Research and bioprocess laboratories spin down cells from 1.5 L of culture at a time. They need a fixed-angle rotor for six 250 mL bottles, to fit an existing refrigerated floor centrifuge. One person loads, closes, lifts and fastens it by hand. Hazardous samples must stay sealed while the loaded rotor is carried to a safety cabinet. It must open there without tools, even after a cold run has lowered the pressure inside. A bottle may break at speed, and its contents must stay in. Expect spills, mild detergent, 70% ethanol and steam at 121 °C.

Fixed interfaces:
- Bottles: 62 mm across, 120 mm long, or 128 mm with tall caps up to 54 mm wide; 350 g full.
- Spindle: 50° included taper, 28 mm at its big end, needing a 35 mm passage below. A slotted nose above fits a 16 mm bore and takes two 3 mm drive pins, centred 21.1 mm above the big end. Its 5/16-18 UNC thread starts 2.4 mm below the seated pins; its teeth end 7.6 mm above their undersides.
- Drive: 14,000 rpm, 5 N m.

The maker builds laboratory equipment. It has machining, sheet-metal, welding, balancing and spin-test shops, and buys castings, forgings, mouldings, composites, heat treatment, coatings and standard parts.

| Target | Limit |
|---|---|
| Yearly volume | 600 |
| Force at largest cavity radius | at least 27,000 g |
| Diameter, leaving room for hands | 325 mm |
| Height, closed | 230 mm |
| Reach below taper's big end | 65 mm |
| Loaded mass | 18 kg |
| Hand torque | 3 N m |
| Peak stress, full bottles | 0.6 of yield |
| Life | 5,000 full-speed runs |
| Containment | leak test, IEC 61010-2-020 |
| Works cost | €1,500 |

The designer's answer:

**What 14,000 rpm does to a bottle**

At 14,000 rpm the rotor turns at 1,466 rad/s. For 27,000 g I need a radius of 27,000 × 9.81 / 1,466² = 0.123 m at the outer corner of each cavity. A full bottle weighs 350 g. With its middle about 86 mm from the axis it pushes outwards with 0.35 × 0.0865 × 1,466² = 65 kN. Six of those, plus the body's own weight under spin, settle nearly everything about the body. The seals and knobs are a matter of hands and hygiene.

**How far to lean the bottles**

Six 62.5 mm bores set close together put the mouths on a circle of about 129 mm. The angle then sets the radius at the floor. At 15° the outer corner reaches only about 121.7 mm, or 26,700 g, which is short. At 35° it reaches about 151 mm and the body grows to about 319 mm. That is still within the limit, but stress goes with the square of the radius, so it rises by about 19%. I take 25°. With a 112 mm deep cavity and a 9 mm floor radius, the largest radius is 137.2 mm, which gives 30,100 g. A 120 mm bottle stands 5 to 8 mm proud of the sloping deck, enough to draw it by its cap. The 54 mm cap of a 128 mm bottle reaches up to 146.6 mm, which clears the lid's ceiling at 149 mm by 2.4 mm.

The body follows the cavities. Its outer wall slopes at 26°, leaving 6.7 mm of metal near the rim and 8.4 mm near the floor. A cone runs parallel to the cavity floors 11.5 mm below them, and a 20 mm radius joins it to the wall. The widest point is 292 mm. The deck is dished square to the bores. Between neighbouring mouths only about 2 mm is left just under the deck's broken edges; it thickens by 0.42 mm for each millimetre of depth. That web is the most stressed place.

**One body, one die**

Titanium would carry the stress easily. But about 12.8 kg of the empty rotor is aluminium, and the same shape in titanium would weigh 12.8 × 4.43 / 2.81 = 20 kg before bottles. That breaks the mass limit, and the cost aim as well. A carbon-fibre body would be light, but laying up each one doesn't suit €1,500. A casting has pores where fatigue cracks start. So the body is 7075-T6. A 300 mm bar of it doesn't harden through, so I have it die forged from an upset billet, which also lays the grain in the plane of the hoop stress. The cavities are roughed before heat treatment so that the quench meets thin sections. Then it is turned, finished on a five-axis mill, honed at the hub seat and anodised black with the seat masked. At 600 a year this is the one piece that earns a die.

**Getting hold of the spindle**

The spindle's taper shouldn't seat in soft aluminium that is lifted on and off daily, so I want a steel hub. Bolting a flange to the body would put screw holes in metal under hoop stress, and a hole can triple it locally. A heavy press fit would leave lasting tension, in which 7075-T6 cracks by stress corrosion. So the press is only 0.02 mm on 25.4 mm. Even with a rigid hub that gives 0.02 / 25.4 × 71,000 = 56 MPa; the hollow hub yields a little, and I estimate 35.

The clamp does the driving. The hub's flange bears on a shoulder from below, and an M22 × 1.5 nut bears on the boss from above. Tightened to 60 N m it pulls about 60 / (0.18 × 0.022) = 15 kN. At the thread relief the hub has 104 mm² of section, so 144 MPa. I estimate that 8 kN remains at speed in the cold. At the flange that still holds 0.15 × 8,000 × 0.0149 = 18 N m against the drive's 5. Hub and nut are turned from 17-4PH bar, bought aged to H1150.

Two bought 3 × 12 dowels go through the hub's wall and stand 2.6 mm into its 16 mm bore. Pressed flush with the flange, they are trapped by the body. The taper is 25° a side and lets go of a dry spindle. A 45° funnel below it, and a shallow cone under the body, lead the spindle in.

**Two knobs, because the rotor travels closed**

One central knob holding both lid and rotor would be simplest, but taking the rotor out would then open the lid. So the lid knob screws into the hub nut, and a separate tie-down stem runs through it to the spindle. The user frees the stem and carries the rotor away sealed.

The lid is 7075-T6, turned from plate and anodised. Its middle is 9 mm thick and its edge stands 14 mm above that, so spin turns the edge down onto the rim. A 2.5 mm O-ring in the lip is squeezed to 1.95 mm, or 22%. A 2 mm ring in a pressed-in steel bush seals on the hub nut at 20%. The lip stays 0.45 mm outside the line of the cavity wall, so a bottle can't catch it.

Cooling from 20 to 4 °C drops the pressure inside by 5.5 kPa, which over a 190 mm lid is about 155 N of suction. So there is a 2 mm vent, closed by a PTFE washer under the knob on a small O-ring. Opening the knob takes up 0.1 mm of play and 0.3 mm of squeeze; on a 1.411 mm lead that is 102°, and the vent is open. After 1 mm a lower circlip meets the bush and jacks the lid off its seals.

With friction of 0.15 on greased steel and 0.08 on PTFE, 2.5 N m on the knob gives 2,500 / (0.22 + 1.30 + 1.63) = 794 N of clamp. The knob is 303 with electroless nickel, so that it doesn't gall in the nut.

**Keeping the rotor down**

The 5/16-18 stem reaches 8 mm past the drive pins and so enters the spindle's thread by 5.6 mm. If the pins sit on top of the teeth, the rotor rides 7.6 mm high and the stem can't bite: the user notices. A plain stem under 1.5 kN stretches by only 0.017 mm, so a little settling would empty the joint. Four disc springs, as two facing nested pairs, give 0.42 mm at 60% flat. Both knobs are turned and knurled. O-rings, circlips, spring pins and disc springs are bought to standard sizes.

**Putting it together**

Pins go into the hub, the hub into the body from below, then the nut with thread-locker, then balancing by skimming a flat ring under the body. The bush is pressed into the lid and the vent ring laid in. Washer and upper circlip go on the lid knob, which passes through the lid and takes the lower circlip; the other O-rings follow. The tie-down knob is pinned to its stem, the springs are added, the stem is slid through, and a cross pin keeps it captive with 8 mm of lift. A leak test and a proof spin finish it.

**Check against the brief**

- Volume: 600 a year suits one forging die and bar turning.
- Force: met, 30,100 g.
- Diameter: met, 292 mm.
- Height: met, 201 mm, or 209 with the stem lifted.
- Reach below the taper: met, 59 mm.
- Loaded mass: met, 13.6 + 6 × 0.35 = 15.7 kg.
- Hand torque: met by calculation, 2.5 N m to tighten either knob. The lid knob breaks loose at 794 × (1.30 + 1.63 − 0.22) = 2.2 N m.
- Peak stress: to be tested. I estimate 230 MPa in the webs against a yield of 430, or 0.53.
- Life: to be tested. Peaks above a third of yield come with six large bottles in this diameter. I have to work out the webs' fatigue life, edges and anodising included, and then prove it by repeated spins. If it falls short, the webs must be thickened.
- Containment: missed, as a lid left loose can still be tied down. With the lid tight it is to be tested, with a broken bottle too. I expect one to lift the lid's edge by under 0.2 mm.
- Spills and cleaning: to be tested, with repeated steaming. Aluminium outgrows steel at 121 °C, so the hub's clamp rises, and I still have to work out by how much.
- Works cost: not costed. Aluminium, a single die, bar-turned steel and standard parts serve it, but forging, machining and testing must be priced before release.

Three weak spots remain. A lid left up to two turns loose can still be tied down, and hazardous samples will then spin with the vent open. Before release, a spring and a catch in the lid knob must be proven to hold the stem clear of the spindle's thread until the knob is home. I have yet to work out how the catch feels the knob's last 0.4 mm, in which the vent shuts, and where it and a spring with 8 mm of stroke fit round the stem. The model doesn't have this spring or catch yet. At speed only about the top 8 mm of the hub seat stays tight. Whether that keeps the body centred is still to be worked out, and if the balance shifts in the proof spin, the seat's fit must change. And bleach attacks the aluminium, so cleaning is limited to mild detergent, ethanol and steam.

design.py (build123d, millimetres) builds the pieces and their assembly, and ends with product, the parts list, where each made piece names the folder of its shop programs. Its other words: bodies: what moves as one, the first standing still; joins: how the copies of a body hold; joints: a tree, each at 0 in the pose drawn; after: joints that move first; holds_by: the pair that keeps a setting, or hand, or load; loose: taken away before the rest moves; flexible: thin and springy; stops: copies that meet at the end of a range; order: each copy with the way it comes from, and how far; show: about six seconds of the product at work; hosted: borne by the machine named in part_of; part_of: the larger machine; yearly: how many are made in a year; spec: the ratings, loads, sizes and flows of such a product; turn: leaves its place by turning.

FILE: design.py
import math

from build123d import *


EDGE = 0.5  # broken edges

# Body. At top speed with full bottles its mean hoop stress is 68 MPa, and 230 in the webs; the forging yields at 430.
HEIGHT = 140
RIM_D, RIM_BORE, RIM_H, RIM_EDGE = 203.2, 190.5, 9, 1.3  # 8 and 7 1/2 inch
RIM_LEAD, RIM_LEAD_ANGLE = 1.6, 15  # leads the lid's O-ring in
WALL_ANGLE, SHOULDER_R = 26, 20
FOOT_D = 196
DECK_DROP, DECK_BLEND = 5, 1.2  # the deck meets the rim's bore this far down
BOSS_D, BOSS_BASE_D, BOSS_TOP, BOSS_BLEND = 45, 65, 121, 3
GUIDE_D, GUIDE_H = 116, 10  # cone that leads the spindle to the bore
RING_D, RING_BORE = 90, 84  # flat ring in that cone, skimmed to balance the rotor
SPINDLE_BORE, ENTRY_D, ENTRY_H = 35, 42, 5
SEAT_D, SEAT_Z, SEAT_BLEND = 25.4, 100, 0.8  # the hub's 1 inch seat and its shoulder, in the boss, which hardly grows at speed

# Cavities for 250 mL centrifuge bottles, 62 x 120
CAVITIES, CAVITY_ANGLE, CAVITY_START = 6, 25, 33
CAVITY_D, CAVITY_CORNER = 62.5, 9
CAVITY_DEPTH = 112  # the bottle stands 5 to 8 proud and is drawn by its cap
CAVITY_CIRCLE = 129  # through the middles of the mouths

# Hub. Its nut clamps the body's boss against its flange with 15 kN, of which 8 remain at top speed in the cold.
HUB_FOOT, HUB_FLANGE_D, HUB_BORE = 56, SPINDLE_BORE - 0.2, 16
HUB_GRIP = 0.02  # centres the body, and leaves under 40 MPa of hoop stress in it; the seat's top 8 stay tight at top speed
HUB_THREAD, HUB_PITCH, HUB_TIP = 22, 1.5, 132  # M22 x 1.5
HUB_RELIEF_D, HUB_RELIEF_W = 19.7, 3
TAPER_D = 28  # seat for the centrifuge's spindle, the maker's own size
TAPER_ANGLE, FUNNEL_ANGLE = 25, 45  # the taper lets go of a dry spindle, and the funnel leads the spindle's tip into it
DRIVE_PIN_D, DRIVE_PIN_L, DRIVE_PIN_Z = 3, 12, 80  # ISO 8734, pressed flush with the flange; they drop between the spindle's teeth
DRIVE_PIN_HOLE = DRIVE_PIN_D - 0.015  # reamed undersize

# Hub nut, the post that takes the lid
HUB_TOP, HUB_POST_D = 147, 31.5
HUB_NECK_D, HUB_CONE_FROM, HUB_CONE_TO = 25.4, 133.5, 137
COLLAR_D, COLLAR_H, UNDERCUT_D, UNDERCUT_W = 24, 2, 23, 0.8
NUT_THREAD_L, NUT_BORE_L = 13, 15.5
LID_THREAD, LID_PITCH = 15.875, 25.4 / 18  # 5/8-18 UNF

# Lid. Its heights, and those of all that it carries, count from the face that lies on the rim.
# Spin turns its raised edge down onto the rim: the clamp rises from 0.8 kN at rest to 1.9 at top speed, and a burst bottle lifts the edge by under 0.2.
LID_TOP, LID_EDGE_H, LID_EDGE_R = 18, 32, 3
DISH_D, DISH_FLOOR_D, DISH_BLEND = 186, 145, 30
LID_CEILING, CEILING_D, CEILING_BLEND = 9, 182, 3  # clears bottles up to 128 long with their caps
LIP_D, LIP_BORE, LIP_H, LEAD_IN = RIM_BORE - 0.2, 185.5, 4.9, 0.3
VENT_AT, VENT_D, VENT_SEAT_D = 20.5, 2, 6
VENT_CORD, VENT_SEAT_H = 1.5, 1.2  # O-ring 3 x 1.5, squeezed 20% by the knob's washer
BUSH_D = 30
BUSH_GRIP, BUSH_TOP, BUSH_FLANGE_D, BUSH_FOOT, SOCKET_D = 0.04, LID_TOP - 0.2, 34, -1, HUB_NECK_D + 0.2
RIM_CORD, RIM_SQUEEZED, RIM_GLAND_W, RIM_SEAL_Z = 2.5, 1.95, 3.1, -2.5  # O-ring 185 x 2.5, squeezed 22%, and 17% at top speed
HUB_CORD, HUB_SQUEEZED, HUB_GLAND_W, HUB_SEAL_Z = 2, 1.6, 2.7, 2  # O-ring 25 x 2, squeezed 20%; it shuts last, so that little air is trapped

# Lid knob
KNOB_D, KNOB_H, KNOB_EDGE, KNOB_TIP = 56, 11, 1.5, -3.5
JOURNAL_D, JOURNAL_BORE, JOURNAL_END = 16, 16.2, 7.2
RELIEF_D, RELIEF_W = 13.8, 2.5
# Circlips DIN 471 16 x 1. Pliers need 23.8 round the lower one and have the whole socket; with it off, knob and washer lift out and bare the vent.
SNAP_Z, SNAP_T, SNAP_GROOVE_D, SNAP_GROOVE_W = 9, 1, 15.2, 1.1
SNAP_BACK, SNAP_LUG_H, SNAP_LUG_W, SNAP_GAP, SNAP_HOLE = 2.2, 3.7, 3.4, 3.3, 1.7
KNOB_FLOAT = 1  # the first half turn opens the vent; after three quarters the lower circlip lifts the lid
WASHER_D, WASHER_T, WASHER_RECESS_D, WASHER_RECESS_H = 50, 4, 24, 1.3
WASHER_PLAY = 0.1  # on the upper circlip, which lifts the washer off the vent

# Tie-down
STEM_D, STEM_PITCH, STEM_THREAD_L = 7.938, 25.4 / 18, 14  # 5/16-18 UNC, into the centrifuge's spindle
STEM_BORE, STEM_LIFT, STEM_EDGE = 8.1, 8, 1
STEM_PAST = 8  # beyond the drive pins, into the solid spindle under its teeth, which are 10 high
SPINDLE_DRAW = 4 * STEM_PITCH  # its reach into the spindle's thread: it can't bite with the pins on the teeth, or with the lid knob three turns loose
DISC_D, DISC_BORE, DISC_T, DISC_H = 16, 8.2, 0.9, 1.25  # DIN 2093 A16, drawn free: two nested pairs that meet, and slip, at their inner edges; 2.5 N m presses them 60% flat
GRIP_D, GRIP_H, GRIP_HEAD_H, GRIP_NECK_D, GRIP_BLEND, GRIP_EDGE = 37, 24, 9, 17, 4, 1
GRIP_BORE, GRIP_SOCKET = 8, 16
KNOB_PIN_D, KNOB_PIN_L, KNOB_PIN_UP, KEEPER_D, KEEPER_L = 4, 16, 7, 2.5, 12  # ISO 8752

LID_BEHIND = 320


def tan(angle):
    return math.tan(math.radians(angle))


def deck_z(d):
    """Height of the dished deck, which is square to the cavities."""
    return HEIGHT - DECK_DROP - (RIM_BORE - d) / 2 * tan(CAVITY_ANGLE)


def guide_z(d):
    return GUIDE_H * (GUIDE_D - d) / (GUIDE_D - ENTRY_D)


# The shoulder rounds the corner where the wall meets a cone that runs under the cavities' floors.
SHOULDER_Z = ((RIM_D - FOOT_D) / 2 + (HEIGHT - RIM_H) * tan(WALL_ANGLE)) / (tan(WALL_ANGLE) + 1 / tan(CAVITY_ANGLE))
SHOULDER_D = FOOT_D + 2 * SHOULDER_Z / tan(CAVITY_ANGLE)
CAVITY_MOUTHS = [Rot(0, 0, CAVITY_START + k * 360 / CAVITIES) * Pos(CAVITY_CIRCLE / 2, 0, deck_z(CAVITY_CIRCLE)) * Rot(0, -CAVITY_ANGLE, 0) for k in range(CAVITIES)]
UNDERCUT_Z = HUB_TOP - COLLAR_H - UNDERCUT_W
FUNNEL_D = HUB_FLANGE_D - 2 * EDGE
TAPER_FOOT = HUB_FOOT + (FUNNEL_D - TAPER_D) / 2 / tan(FUNNEL_ANGLE)
TAPER_TOP = TAPER_FOOT + (TAPER_D - HUB_BORE) / 2 / tan(TAPER_ANGLE)
HUB_RELIEF_Z = BOSS_TOP - EDGE
NUT_BORE = HUB_THREAD - HUB_PITCH
RIM_FLARE = 2 * RIM_LEAD * tan(RIM_LEAD_ANGLE)
RIM_GLAND_D, HUB_GLAND_D = RIM_BORE - 2 * RIM_SQUEEZED, HUB_NECK_D + 2 * HUB_SQUEEZED
SOCKET_TOP = SNAP_Z + SNAP_T / 2 + KNOB_FLOAT
KNOB_SEAT = LID_TOP + WASHER_T
SNAP_RINGS = [SNAP_Z, LID_TOP + WASHER_RECESS_H - WASHER_PLAY - SNAP_T / 2]
KNOB_TOP = KNOB_SEAT + KNOB_H
GRIP_SEAT = KNOB_TOP + 2 * (DISC_H + DISC_T)
GRIP_TOP = GRIP_SEAT + GRIP_H
GRIP_HEAD = GRIP_TOP - GRIP_HEAD_H
STEM_TIP = DRIVE_PIN_Z - DRIVE_PIN_D / 2 - STEM_PAST - HEIGHT
STEM_TOP = GRIP_SEAT + GRIP_SOCKET - 1
KNOB_PIN_Z = GRIP_SEAT + KNOB_PIN_UP
KEEPER_Z = KNOB_TIP - STEM_LIFT - KEEPER_D / 2
STANDING = (Align.CENTER, Align.CENTER, Align.MIN)
ACROSS, OVER = Rot(0, 90, 0), Rot(180, 0, 0)


def outline(corners):
    """Half section of a turned piece. A corner is (diameter, z), or (diameter, z, radius) where it is rounded."""
    with BuildSketch() as half:
        Polygon(*[(d / 2, z) for d, z, *_ in corners], align=None)
        for d, z, radius in (corner for corner in corners if len(corner) == 3):
            fillet(half.vertices().sort_by_distance((d / 2, z))[0], radius)
    return half.sketch


BODY_GUIDE = [(GUIDE_D, 0), (RING_D, guide_z(RING_D)), (RING_D, guide_z(RING_BORE)), (RING_BORE, guide_z(RING_BORE)), (ENTRY_D, GUIDE_H)]
BODY_BORE = [(SPINDLE_BORE, GUIDE_H + ENTRY_H), (SPINDLE_BORE, SEAT_Z, SEAT_BLEND), (SEAT_D + 2 * EDGE, SEAT_Z), (SEAT_D, SEAT_Z + EDGE)]
BODY_SEAT = [(SEAT_D, BOSS_TOP - LEAD_IN), (SEAT_D + 2 * LEAD_IN, BOSS_TOP)]
BODY_BOSS = [(BOSS_D, BOSS_TOP), (BOSS_BASE_D, deck_z(BOSS_BASE_D), BOSS_BLEND)]
BODY_DECK = [(RIM_BORE, deck_z(RIM_BORE), DECK_BLEND), (RIM_BORE, HEIGHT - RIM_LEAD), (RIM_BORE + RIM_FLARE, HEIGHT)]
BODY_RIM = [(RIM_D - 2 * RIM_EDGE, HEIGHT), (RIM_D, HEIGHT - RIM_EDGE), (RIM_D, HEIGHT - RIM_H)]
BODY_SHOULDER = [(SHOULDER_D, SHOULDER_Z, SHOULDER_R), (FOOT_D, 0)]


def make_body():
    with BuildPart() as cavity:
        with Locations((0, 0, -CAVITY_DEPTH)):
            Cylinder(CAVITY_D / 2, CAVITY_DEPTH + DECK_DROP, align=STANDING)
        fillet(cavity.edges().sort_by(Axis.Z)[0], CAVITY_CORNER)
    with BuildPart() as body:
        with BuildSketch(Plane.XZ):
            add(outline(BODY_GUIDE + BODY_BORE + BODY_SEAT + BODY_BOSS + BODY_DECK + BODY_RIM + BODY_SHOULDER))
        revolve(axis=Axis.Z)
        with Locations(*CAVITY_MOUTHS):
            add(cavity.part, mode=Mode.SUBTRACT)
        chamfer(body.edges().filter_by(GeomType.BSPLINE), EDGE)
    return body.part


HUB_SCREW = [(HUB_RELIEF_D, HUB_TIP), (HUB_THREAD, HUB_TIP - (HUB_THREAD - HUB_RELIEF_D) / 2), (HUB_THREAD, HUB_RELIEF_Z)]
HUB_SEAT = [(SEAT_D - EDGE, HUB_RELIEF_Z), (SEAT_D + HUB_GRIP, HUB_RELIEF_Z - 1), (SEAT_D + HUB_GRIP, SEAT_Z),
            (HUB_FLANGE_D - 2 * SEAT_BLEND, SEAT_Z), (HUB_FLANGE_D, SEAT_Z - SEAT_BLEND)]
HUB_TAPER = [(FUNNEL_D, HUB_FOOT), (TAPER_D, TAPER_FOOT), (HUB_BORE, TAPER_TOP)]


def make_hub():
    with BuildPart() as hub:
        with BuildSketch(Plane.XZ):
            add(outline(HUB_SCREW + HUB_SEAT + [(HUB_FLANGE_D, HUB_FOOT)] + HUB_TAPER + [(HUB_BORE, HUB_TIP)]))
            with Locations((HUB_RELIEF_D / 2, HUB_RELIEF_Z)):
                Rectangle(HUB_THREAD, HUB_RELIEF_W, align=Align.MIN, mode=Mode.SUBTRACT)
        revolve(axis=Axis.Z)
        with Locations(Pos(0, 0, DRIVE_PIN_Z) * ACROSS):
            Hole(DRIVE_PIN_HOLE / 2)
    return hub.part


NUT_NECK = [(COLLAR_D - 2 * EDGE, HUB_TOP), (COLLAR_D, HUB_TOP - EDGE), (COLLAR_D, UNDERCUT_Z), (HUB_NECK_D, UNDERCUT_Z - 1),
            (HUB_NECK_D, HUB_CONE_TO), (HUB_POST_D, HUB_CONE_FROM)]
NUT_FOOT = [(HUB_POST_D, BOSS_TOP + LEAD_IN), (HUB_POST_D - 2 * LEAD_IN, BOSS_TOP)]


def make_hub_nut():
    with BuildPart() as nut:
        with BuildSketch(Plane.XZ):
            add(outline(NUT_NECK + NUT_FOOT + [(0, BOSS_TOP), (0, HUB_TOP)]))
            with Locations((UNDERCUT_D / 2, UNDERCUT_Z)):
                Rectangle(COLLAR_D, UNDERCUT_W, align=Align.MIN, mode=Mode.SUBTRACT)
        revolve(axis=Axis.Z)
        with Locations(Pos(0, 0, BOSS_TOP) * OVER):
            Hole(NUT_BORE / 2, NUT_BORE_L)
            CounterSinkHole(HUB_THREAD / 2, HUB_THREAD / 2 + EDGE, NUT_THREAD_L, 90)
        with Locations((0, 0, HUB_TOP)):
            CounterSinkHole(LID_THREAD / 2, LID_THREAD / 2 + EDGE, counter_sink_angle=90)
    return nut.part


LID_DISH = [(DISH_D, LID_EDGE_H), (DISH_FLOOR_D, LID_TOP, DISH_BLEND), (BUSH_D, LID_TOP)]
LID_EDGE = [(RIM_D, LID_EDGE_H, LID_EDGE_R)]
LID_LIP = [(RIM_D, EDGE), (RIM_D - 2 * EDGE, 0), (LIP_D + RIM_FLARE, 0), (LIP_D, -RIM_LEAD), (LIP_D, EDGE - LIP_H), (LIP_D - 2 * EDGE, -LIP_H)]
LID_HOLLOW = [(LIP_BORE, -LIP_H), (CEILING_D, (LIP_BORE - CEILING_D) / 2 / tan(CAVITY_ANGLE) - LIP_H), (CEILING_D, LID_CEILING, CEILING_BLEND),
              (BUSH_D + 2 * EDGE, LID_CEILING), (BUSH_D, LID_CEILING + EDGE)]


def make_lid():
    with BuildPart() as lid:
        with BuildSketch(Plane.XZ):
            add(outline(LID_DISH[::-1] + LID_EDGE + LID_LIP + LID_HOLLOW))
            with Locations((RIM_GLAND_D / 2, RIM_SEAL_Z - RIM_GLAND_W / 2)):
                Rectangle(RIM_CORD, RIM_GLAND_W, align=Align.MIN, mode=Mode.SUBTRACT)
        revolve(axis=Axis.Z)
        with Locations((VENT_AT, 0, LID_TOP)):
            CounterBoreHole(VENT_D / 2, VENT_SEAT_D / 2, VENT_SEAT_H)
    return lid.part


BUSH_OUTSIDE = [(BUSH_D - EDGE, BUSH_TOP), (BUSH_D + BUSH_GRIP, BUSH_TOP - 1), (BUSH_D + BUSH_GRIP, LID_CEILING), (BUSH_FLANGE_D, LID_CEILING)]
BUSH_END = [(BUSH_FLANGE_D, BUSH_FOOT + EDGE), (BUSH_FLANGE_D - 2 * EDGE, BUSH_FOOT)]
BUSH_SOCKET = [(SOCKET_D + 2 * LEAD_IN, BUSH_FOOT), (SOCKET_D, BUSH_FOOT + LEAD_IN), (SOCKET_D, SOCKET_TOP),
               (JOURNAL_BORE + 2 * LEAD_IN, SOCKET_TOP), (JOURNAL_BORE, SOCKET_TOP + LEAD_IN), (JOURNAL_BORE, BUSH_TOP)]


def make_lid_bush():
    with BuildPart() as bush:
        with BuildSketch(Plane.XZ):
            add(outline(BUSH_OUTSIDE + BUSH_END + BUSH_SOCKET))
            with Locations((0, HUB_SEAL_Z)):
                Rectangle(HUB_GLAND_D, HUB_GLAND_W, mode=Mode.SUBTRACT)
        revolve(axis=Axis.Z)
    return bush.part


WASHER_BORE = [(WASHER_RECESS_D, 0), (WASHER_RECESS_D, WASHER_RECESS_H), (JOURNAL_BORE, WASHER_RECESS_H), (JOURNAL_BORE, WASHER_T)]


def make_knob_washer():
    with BuildPart() as washer:
        with BuildSketch(Plane.XZ):
            add(outline(WASHER_BORE + [(WASHER_D, WASHER_T), (WASHER_D, 0)]))
        revolve(axis=Axis.Z)
    return washer.part


KNOB_SHANK = [(RELIEF_D, KNOB_TIP), (LID_THREAD, KNOB_TIP + (LID_THREAD - RELIEF_D) / 2), (LID_THREAD, JOURNAL_END), (JOURNAL_D, JOURNAL_END + LEAD_IN),
              (JOURNAL_D, KNOB_SEAT), (KNOB_D - 2 * EDGE, KNOB_SEAT), (KNOB_D, KNOB_SEAT + EDGE)]
KNOB_CROWN = [(KNOB_D, KNOB_TOP - KNOB_EDGE), (KNOB_D - 2 * KNOB_EDGE, KNOB_TOP)]


def make_lid_knob():
    # The head's rim is knurled on the lathe and drawn plain
    with BuildPart() as knob:
        with BuildSketch(Plane.XZ):
            add(outline(KNOB_SHANK + KNOB_CROWN + [(STEM_BORE, KNOB_TOP), (STEM_BORE, KNOB_TIP)]))
            with Locations((RELIEF_D / 2, JOURNAL_END - RELIEF_W)):
                Rectangle(JOURNAL_D, RELIEF_W, align=Align.MIN, mode=Mode.SUBTRACT)
            with Locations(*[(SNAP_GROOVE_D / 2, z) for z in SNAP_RINGS]):
                Rectangle(JOURNAL_D, SNAP_GROOVE_W, align=(Align.MIN, Align.CENTER), mode=Mode.SUBTRACT)
        revolve(axis=Axis.Z)
    return knob.part


def make_stem():
    with BuildPart() as stem:
        with Locations((0, 0, STEM_TIP)):
            Cylinder(STEM_D / 2, STEM_TOP - STEM_TIP, align=STANDING)
        chamfer(stem.edges().filter_by(GeomType.CIRCLE), STEM_EDGE)
        for d, z in ((KNOB_PIN_D, KNOB_PIN_Z), (KEEPER_D, KEEPER_Z)):
            with Locations(Pos(0, 0, z) * ACROSS):
                Hole(d / 2)
    return stem.part


GRIP_NECK = [(GRIP_NECK_D - 2 * LEAD_IN, GRIP_SEAT), (GRIP_NECK_D, GRIP_SEAT + LEAD_IN), (GRIP_NECK_D, GRIP_HEAD, GRIP_BLEND),
             (GRIP_D - 2 * GRIP_EDGE, GRIP_HEAD), (GRIP_D, GRIP_HEAD + GRIP_EDGE)]
GRIP_CROWN = [(GRIP_D, GRIP_TOP - GRIP_EDGE), (GRIP_D - 2 * GRIP_EDGE, GRIP_TOP)]


def make_tie_down_knob():
    # The top is flat, for the lid to lie on. The head's rim is knurled on the lathe and drawn plain
    socket = [(0, GRIP_SEAT + GRIP_SOCKET + GRIP_BORE / 2 * tan(20)), (GRIP_BORE, GRIP_SEAT + GRIP_SOCKET), (GRIP_BORE, GRIP_SEAT)]
    with BuildPart() as knob:
        with BuildSketch(Plane.XZ):
            add(outline(GRIP_NECK + GRIP_CROWN + [(0, GRIP_TOP)] + socket))
        revolve(axis=Axis.Z)
        with Locations(Pos(0, 0, KNOB_PIN_Z) * ACROSS):
            Hole(KNOB_PIN_D / 2)
    return knob.part


def make_drive_pin():
    with BuildPart() as pin:
        Cylinder(DRIVE_PIN_D / 2, DRIVE_PIN_L, align=STANDING)
        chamfer(pin.edges().filter_by(GeomType.CIRCLE), 0.2)
    return pin.part


def make_spring_pin(d, length):
    with BuildPart() as pin:
        Cylinder(d / 2, length)
        chamfer(pin.edges().filter_by(GeomType.CIRCLE), 0.2 * d, 0.1 * d)
        Hole(0.3 * d)
        Box(d, 0.12 * d, length, align=(Align.MAX, Align.CENTER, Align.CENTER), mode=Mode.SUBTRACT)
    return pin.part


def make_o_ring(bore, cord):
    # At the diameter of its groove, with the squeezed cord left round
    with BuildPart() as ring:
        Torus((bore + cord) / 2, cord / 2)
    return ring.part


def make_snap_ring():
    inner, across = SNAP_GROOVE_D / 2, (SNAP_GAP + SNAP_LUG_W) / 2
    hanging = (Align.CENTER, Align.MAX)
    with BuildPart() as ring:
        with BuildSketch():
            with Locations((0, 0.2 * SNAP_BACK)):
                Circle(inner + 0.8 * SNAP_BACK)
            Rectangle(SNAP_GAP + 2 * SNAP_LUG_W, SNAP_GROOVE_D, align=hanging)
            Circle(inner + SNAP_LUG_H, mode=Mode.INTERSECT)
            Circle(inner, mode=Mode.SUBTRACT)
            Rectangle(SNAP_GAP, SNAP_GROOVE_D, align=hanging, mode=Mode.SUBTRACT)
            with Locations((0, -math.sqrt((inner + SNAP_LUG_H / 2) ** 2 - across**2))), GridLocations(2 * across, 0, 2, 1):
                Circle(SNAP_HOLE / 2, mode=Mode.SUBTRACT)
        extrude(amount=SNAP_T / 2, both=True)
    return ring.part


def make_disc_spring():
    with BuildPart() as disc:
        with BuildSketch(Plane.XZ):
            add(outline([(DISC_D, 0), (DISC_D, DISC_T), (DISC_BORE, DISC_H), (DISC_BORE, DISC_H - DISC_T)]))
        revolve(axis=Axis.Z)
    return disc.part


OFF = Pos(0, LID_BEHIND, GRIP_TOP) * OVER
DISCS = [end * Pos(0, 0, nested) for end in (Pos(0, 0, KNOB_TOP), Pos(0, 0, GRIP_SEAT) * OVER) for nested in (0, DISC_T)]

if __name__ == "__main__":
    drive_pin, snap_ring, disc_spring = make_drive_pin(), make_snap_ring(), make_disc_spring()
    assembly = Compound(children=[
        make_body(),  # Body-1
        make_hub(),  # Hub-1
        make_hub_nut(),  # Hub nut-1
        *[Rot(0, 0, angle) * Pos(HUB_FLANGE_D / 2 - DRIVE_PIN_L, 0, DRIVE_PIN_Z) * ACROSS * drive_pin for angle in (0, 180)],  # Drive pin
        OFF * make_lid(),  # Lid-1
        OFF * make_lid_bush(),  # Lid bush-1
        OFF * Pos(0, 0, RIM_SEAL_Z) * make_o_ring(RIM_GLAND_D, RIM_CORD),  # Rim O-ring-1
        OFF * Pos(0, 0, HUB_SEAL_Z) * make_o_ring(HUB_GLAND_D - 2 * HUB_CORD, HUB_CORD),  # Hub O-ring-1
        OFF * Pos(VENT_AT, 0, LID_TOP - VENT_SEAT_H + VENT_CORD / 2) * make_o_ring(VENT_SEAT_D - 2 * VENT_CORD, VENT_CORD),  # Vent O-ring-1
        OFF * Pos(0, 0, LID_TOP) * make_knob_washer(),  # Knob washer-1
        OFF * make_lid_knob(),  # Lid knob-1
        *[OFF * Pos(0, 0, z) * Rot(0, 0, angle) * snap_ring for z, angle in zip(SNAP_RINGS, (0, 180))],  # Snap ring
        *[OFF * place * disc_spring for place in DISCS],  # Disc spring
        OFF * make_stem(),  # Stem-1
        OFF * make_tie_down_knob(),  # Tie-down knob-1
        OFF * Pos(0, 0, KNOB_PIN_Z) * ACROSS * make_spring_pin(KNOB_PIN_D, KNOB_PIN_L),  # Knob pin-1
        OFF * Pos(0, 0, KEEPER_Z) * ACROSS * make_spring_pin(KEEPER_D, KEEPER_L),  # Keeper pin-1
    ])

UP, DOWN = [0, 0, 1], [0, 0, -1]
LID_AXIS = {"at": [0, LID_BEHIND, GRIP_TOP - KNOB_SEAT], "axis": UP}
LID_RAISE = 90  # the stem's tip clears the hub
LID_ON = {"lid.turn": 180, "lid.slide": 0}
LID_DRAW = HUB_TOP - HEIGHT - KNOB_TIP - LID_PITCH  # from the thread's first bite until the lid lands on the rim
LID_TURNS, STEM_TURNS = round(360 * LID_DRAW / LID_PITCH), round(360 * SPINDLE_DRAW / STEM_PITCH)
STEM_OUT, KNOB_OUT = -round(360 * STEM_LIFT / STEM_PITCH), -round(360 * KNOB_FLOAT / LID_PITCH)
JACK_TURNS = LID_TURNS + KNOB_OUT  # the rest of the thread, over which the lid moves with its knob
KNOB_RIM = [KNOB_D / 2, LID_BEHIND, GRIP_TOP - KNOB_SEAT - KNOB_H / 2]
DISC_NAMES = [f"Disc spring-{k + 1}" for k in range(len(DISCS))]
GRIP_RIM = [GRIP_D / 2, LID_BEHIND, GRIP_HEAD_H / 2]
TIE_DOWN_BY = [*DISC_NAMES, ["Disc spring-1", "Lid knob-1"], "the spindle's thread"]
LID_SCREW, LID_SEALS = ["Lid knob-1", "Hub nut-1"], [["Rim O-ring-1", "Body-1"], ["Hub O-ring-1", "Hub nut-1"]]
LID_CLAMP = [["Vent O-ring-1", "Knob washer-1"], ["Knob washer-1", "Lid-1"], ["Lid-1", "Body-1"]]

product = {
    "name": "Fixed-angle centrifuge rotor, 6 x 250 mL",
    "yearly": 600,
    "part_of": "floor centrifuge",
    "pieces": {
        # The 17-4PH bar is bought aged to H1150 and cut as it comes.
        "Body": {"folder": "body", "material": "aluminium 7075-T6", "finish": "black anodised"},
        "Hub": {"folder": "hub", "material": "stainless steel 17-4PH", "finish": "stainless steel",
                "threads": [{"male": True, "d": HUB_THREAD, "pitch": HUB_PITCH, "from": [0, 0, HUB_TIP], "to": [0, 0, HUB_RELIEF_Z + HUB_RELIEF_W]}]},
        "Hub nut": {"folder": "hub_nut", "material": "stainless steel 17-4PH", "finish": "stainless steel",
                    "threads": [{"male": False, "d": HUB_THREAD, "pitch": HUB_PITCH, "from": [0, 0, BOSS_TOP], "to": [0, 0, BOSS_TOP + NUT_THREAD_L]}]},
        "Drive pin": {"bought": "hardened dowel pin 3 m6 x 12, stainless C1, ISO 8734", "material": "stainless steel 420, hardened to 50 HRC", "finish": "stainless steel", "grams": 0.66},
        "Lid": {"folder": "lid", "material": "aluminium 7075-T6", "finish": "black anodised"},
        "Lid bush": {"folder": "lid_bush", "material": "stainless steel 303", "finish": "stainless steel"},
        "Rim O-ring": {"bought": "O-ring 185 x 2.5, EPDM 60", "material": "rubber EPDM", "finish": "black rubber", "grams": 3.3},
        "Hub O-ring": {"bought": "O-ring 25 x 2, EPDM 70", "material": "rubber EPDM", "finish": "black rubber", "grams": 0.3},
        "Vent O-ring": {"bought": "O-ring 3 x 1.5, EPDM 70", "material": "rubber EPDM", "finish": "black rubber", "grams": 0.03},
        "Knob washer": {"folder": "knob_washer", "material": "PTFE", "finish": "white plastic"},
        "Lid knob": {"folder": "lid_knob", "material": "stainless steel 303", "finish": "electroless nickel"},
        "Snap ring": {"bought": "shaft circlip DIN 471 16 x 1, groove 15.2 x 1.1, stainless", "material": "stainless spring steel 301", "finish": "stainless steel", "grams": 0.76},
        "Disc spring": {"bought": "disc spring DIN 2093 A, 16 x 8.2 x 0.9, stainless, 930 N", "material": "stainless spring steel 301", "finish": "stainless steel", "grams": 1.05},
        "Stem": {"folder": "stem", "material": "stainless steel 17-4PH", "finish": "stainless steel"},
        "Tie-down knob": {"folder": "tie_down_knob", "material": "stainless steel 17-4PH", "finish": "stainless steel"},
        "Knob pin": {"bought": "slotted spring pin ISO 8752 4 x 16, heavy duty, stainless C, 11.24 kN", "material": "stainless steel 420, spring temper", "finish": "stainless steel", "grams": 0.95, "flexible": True},
        "Keeper pin": {"bought": "slotted spring pin ISO 8752 2.5 x 12, heavy duty, stainless C, 4.38 kN", "material": "stainless steel 420, spring temper", "finish": "stainless steel", "grams": 0.28, "flexible": True},
    },
    "bodies": {
        "rotor": ["Body-1", "Hub-1", "Hub nut-1", "Drive pin-1", "Drive pin-2"],
        "lid": ["Lid-1", "Lid bush-1", "Rim O-ring-1", "Hub O-ring-1", "Vent O-ring-1"],
        "washer": ["Knob washer-1"],
        "knob": ["Lid knob-1", "Snap ring-1", "Snap ring-2"],
        # The disc springs lie loose round the stem and are captive
        "tie-down": ["Stem-1", "Tie-down knob-1", "Knob pin-1", "Keeper pin-1", *DISC_NAMES],
    },
    # The hub is pressed up to its shoulder; its nut is run on with thread-locker and tightened to 60 N m in a collet wrench.
    "joins": [["Hub-1", "Body-1", "press"], ["Drive pin-1", "Hub-1", "press"], ["Drive pin-2", "Hub-1", "press"],
              ["Lid bush-1", "Lid-1", "press"], ["Snap ring-1", "Lid knob-1", "snap"], ["Snap ring-2", "Lid knob-1", "snap"],
              ["Knob pin-1", "Stem-1", "press"], ["Knob pin-1", "Tie-down knob-1", "press"], ["Keeper pin-1", "Stem-1", "press"]],
    "joints": [
        # No pivot or guide is there: a hand lifts the loose lid off the bench, turns it over and lowers it onto the hub
        {"name": "lid", "type": "turn-slide", "on": "rotor", "moves": "lid", "at": [0, LID_BEHIND / 2, (HEIGHT + GRIP_TOP) / 2], "axis": UP, "about": [1, 0, 0],
         "range": {"slide": [0, LID_RAISE], "turn": [0, 180]}, "after": {"lid.slide": LID_RAISE}, "loose": True},
        # With the lid on, the knob is a right-hand screw in the hub nut. It takes its washer along, shuts the vent and clamps the lid on the rim.
        {"name": "knob", "type": "screw", "pitch": LID_PITCH, "on": "lid", "moves": "washer", **LID_AXIS, "range": [KNOB_OUT, 0], "after": LID_ON},
        # Beyond its float the knob turns on in its washer, and the loose lid follows it along the same thread
        {"name": "jack", "type": "hinge", "on": "washer", "moves": "knob", **LID_AXIS, "after": {**LID_ON, "knob": KNOB_OUT}, "holds_by": "hand"},
        # The tie-down screws into the centrifuge's spindle, and its disc springs keep it tight. Off the spindle it slides freely
        {"name": "tie-down", "type": "screw", "pitch": STEM_PITCH, "on": "knob", "moves": "tie-down", **LID_AXIS, "range": [STEM_OUT, 0], "after": LID_ON, "hosted": True},
    ],
    "stops": [{"joint": "knob", "at": 0, "between": ["Knob washer-1", "Lid-1"]},
              {"joint": "knob", "at": KNOB_OUT, "between": ["Snap ring-1", "Lid bush-1"]},
              {"joint": "tie-down", "at": 0, "between": ["Disc spring-1", "Lid knob-1"]},
              {"joint": "tie-down", "at": STEM_OUT, "between": ["Keeper pin-1", "Lid knob-1"]}],
    "order": [
        {"group": "hub", "steps": [{"put": ["Hub-1"]}, {"put": ["Drive pin-1"], "from": [1, 0, 0], "travel": 15}, {"put": ["Drive pin-2"], "from": [-1, 0, 0], "travel": 15}]},
        {"put": ["Body-1"]},
        {"put": ["@hub"], "from": DOWN, "travel": 150},
        {"put": ["Hub nut-1"], "from": UP, "travel": 30},
        {"group": "tie-down", "steps": [{"put": ["Tie-down knob-1"]}, {"put": ["Stem-1"], "from": UP, "travel": 20},
                                        {"put": ["Knob pin-1"], "from": [1, 0, 0], "travel": 20},
                                        *[{"put": [f"Disc spring-{k}"], "from": UP, "travel": 120} for k in (3, 4, 2, 1)]]},
        {"group": "knob", "steps": [{"put": ["Lid knob-1"]}, {"put": ["Knob washer-1"], "from": UP, "travel": 40}, {"put": ["Snap ring-2"], "from": UP, "travel": 40}]},
        {"group": "lid", "steps": [{"put": ["Lid-1"]}, {"put": ["Lid bush-1"], "from": UP, "travel": 25}, {"put": ["Vent O-ring-1"], "from": DOWN, "travel": 10},
                                   {"put": ["@knob"], "from": DOWN, "travel": 40}, {"put": ["Snap ring-1"], "from": UP, "travel": 35}, {"put": ["Hub O-ring-1"], "from": UP, "travel": 25},
                                   {"put": ["Rim O-ring-1"], "from": UP, "travel": 10}, {"put": ["@tie-down"], "from": DOWN, "travel": 120},
                                   {"put": ["Keeper pin-1"], "from": [1, 0, 0], "travel": 15}]},
        {"put": ["@lid"], "from": UP, "travel": 150},
    ],
    "show": [{"move": {"lid.slide": LID_RAISE}, "seconds": 0.8}, {"move": {"lid.turn": 180, "knob": KNOB_OUT, "tie-down": STEM_OUT}, "seconds": 1.3},
             {"move": {"lid.slide": LID_DRAW - KNOB_FLOAT}, "seconds": 0.9}, {"move": {"lid.slide": 0, "jack": JACK_TURNS}, "seconds": 1.2},
             {"move": {"knob": 0}, "seconds": 0.3}, {"move": {"tie-down": 0}, "seconds": 1.5}],
    "spec": {
        "rpm": 14000, "rcf": 30100, "grams": 13600, "range_c": [2, 121], "meets": ["water", "ethanol", "autoclave"],
        "wetted": ["Body-1", "Hub nut-1", "Lid-1", "Lid bush-1", "Rim O-ring-1", "Hub O-ring-1", "Vent O-ring-1", "Knob washer-1"],  # by a spill; the sample stays in the bottles
        "acts": [
            {"act": "tube into hole", "mate": "250 mL centrifuge bottle", "hold": "Body-1", "by": ["weight", "air cushion"], "from": 0, "to": CAVITY_DEPTH,
             "curve": [[0, -2.7], [CAVITY_DEPTH - 10, -1], [CAVITY_DEPTH, 2]], "source": "worked"},
            {"act": "lift", "joint": "lid.slide", "from": 0, "to": LID_RAISE, "grip": "Lid-1", "at": [RIM_D / 2, LID_BEHIND, GRIP_TOP - LID_EDGE_H / 2], "by": ["weight"],
             "curve": [[0, 18], [LID_RAISE, 18]], "source": "worked"},
            {"act": "draw the lid over its seals", "joint": "jack", "from": 0, "to": JACK_TURNS, "grip": "Lid knob-1", "at": KNOB_RIM, "hold": "Body-1",
             "by": [LID_SCREW, *LID_SEALS, ["Lid knob-1", "Knob washer-1"], "trapped air", "grease"],
             "curve": [[0, 30], [LID_TURNS - 660, 60], [JACK_TURNS, 1280]], "source": "worked"},
            {"act": "rotor lid", "joint": "knob", "from": KNOB_OUT, "to": 0, "grip": "Lid knob-1", "at": KNOB_RIM, "hold": "Body-1",
             "by": [LID_SCREW, *LID_SEALS, *LID_CLAMP, "trapped air", "grease"],
             "curve": [[KNOB_OUT, 1280], [-150, 1600], [-60, 1250], [-10, 1300], [0, 2500]], "source": "worked"},
            {"act": "lift", "mate": "centrifuge spindle", "grip": "Body-1", "at": [FOOT_D / 2 + 40, 0, SHOULDER_Z - 8], "by": ["weight"], "from": 0, "to": 90,
             "curve": [[0, 160], [90, 160]], "source": "worked"},
            {"act": "rotor fix", "joint": "tie-down", "from": -STEM_TURNS, "to": 0, "grip": "Tie-down knob-1", "at": GRIP_RIM, "hold": "Body-1",
             "by": TIE_DOWN_BY, "curve": [[-STEM_TURNS, 20], [-110, 30], [0, 2500]], "source": "worked"},
            {"act": "release the tie-down", "joint": "tie-down", "from": 0, "to": -STEM_TURNS, "grip": "Tie-down knob-1", "at": GRIP_RIM, "hold": "Body-1",
             "by": TIE_DOWN_BY, "curve": [[0, 1800], [-110, 30], [-STEM_TURNS, 20]], "source": "worked"},
            {"act": "vent and open the lid", "joint": "knob", "from": 0, "to": KNOB_OUT, "grip": "Lid knob-1", "at": KNOB_RIM, "hold": "Body-1",
             "by": [LID_SCREW, *LID_CLAMP, "grease"], "curve": [[0, 2000], [-10, 80], [-100, 50], [KNOB_OUT, 50]], "source": "worked"},
            {"act": "jack the lid off its seals", "joint": "jack", "from": JACK_TURNS, "to": 0, "grip": "Lid knob-1", "at": KNOB_RIM, "hold": "Body-1",
             "by": [LID_SCREW, *LID_SEALS, ["Snap ring-1", "Lid bush-1"], "grease"],
             "curve": [[JACK_TURNS, 50], [JACK_TURNS - 20, 500], [LID_TURNS - 920, 80], [0, 30]], "source": "worked"},
            {"act": "tube from hole", "mate": "250 mL centrifuge bottle", "hold": "Body-1", "by": ["weight", "suction"], "from": 0, "to": CAVITY_DEPTH,
             "curve": [[0, 4.5], [10, 3.5], [CAVITY_DEPTH, 3]], "source": "worked"},
        ],
    },
}
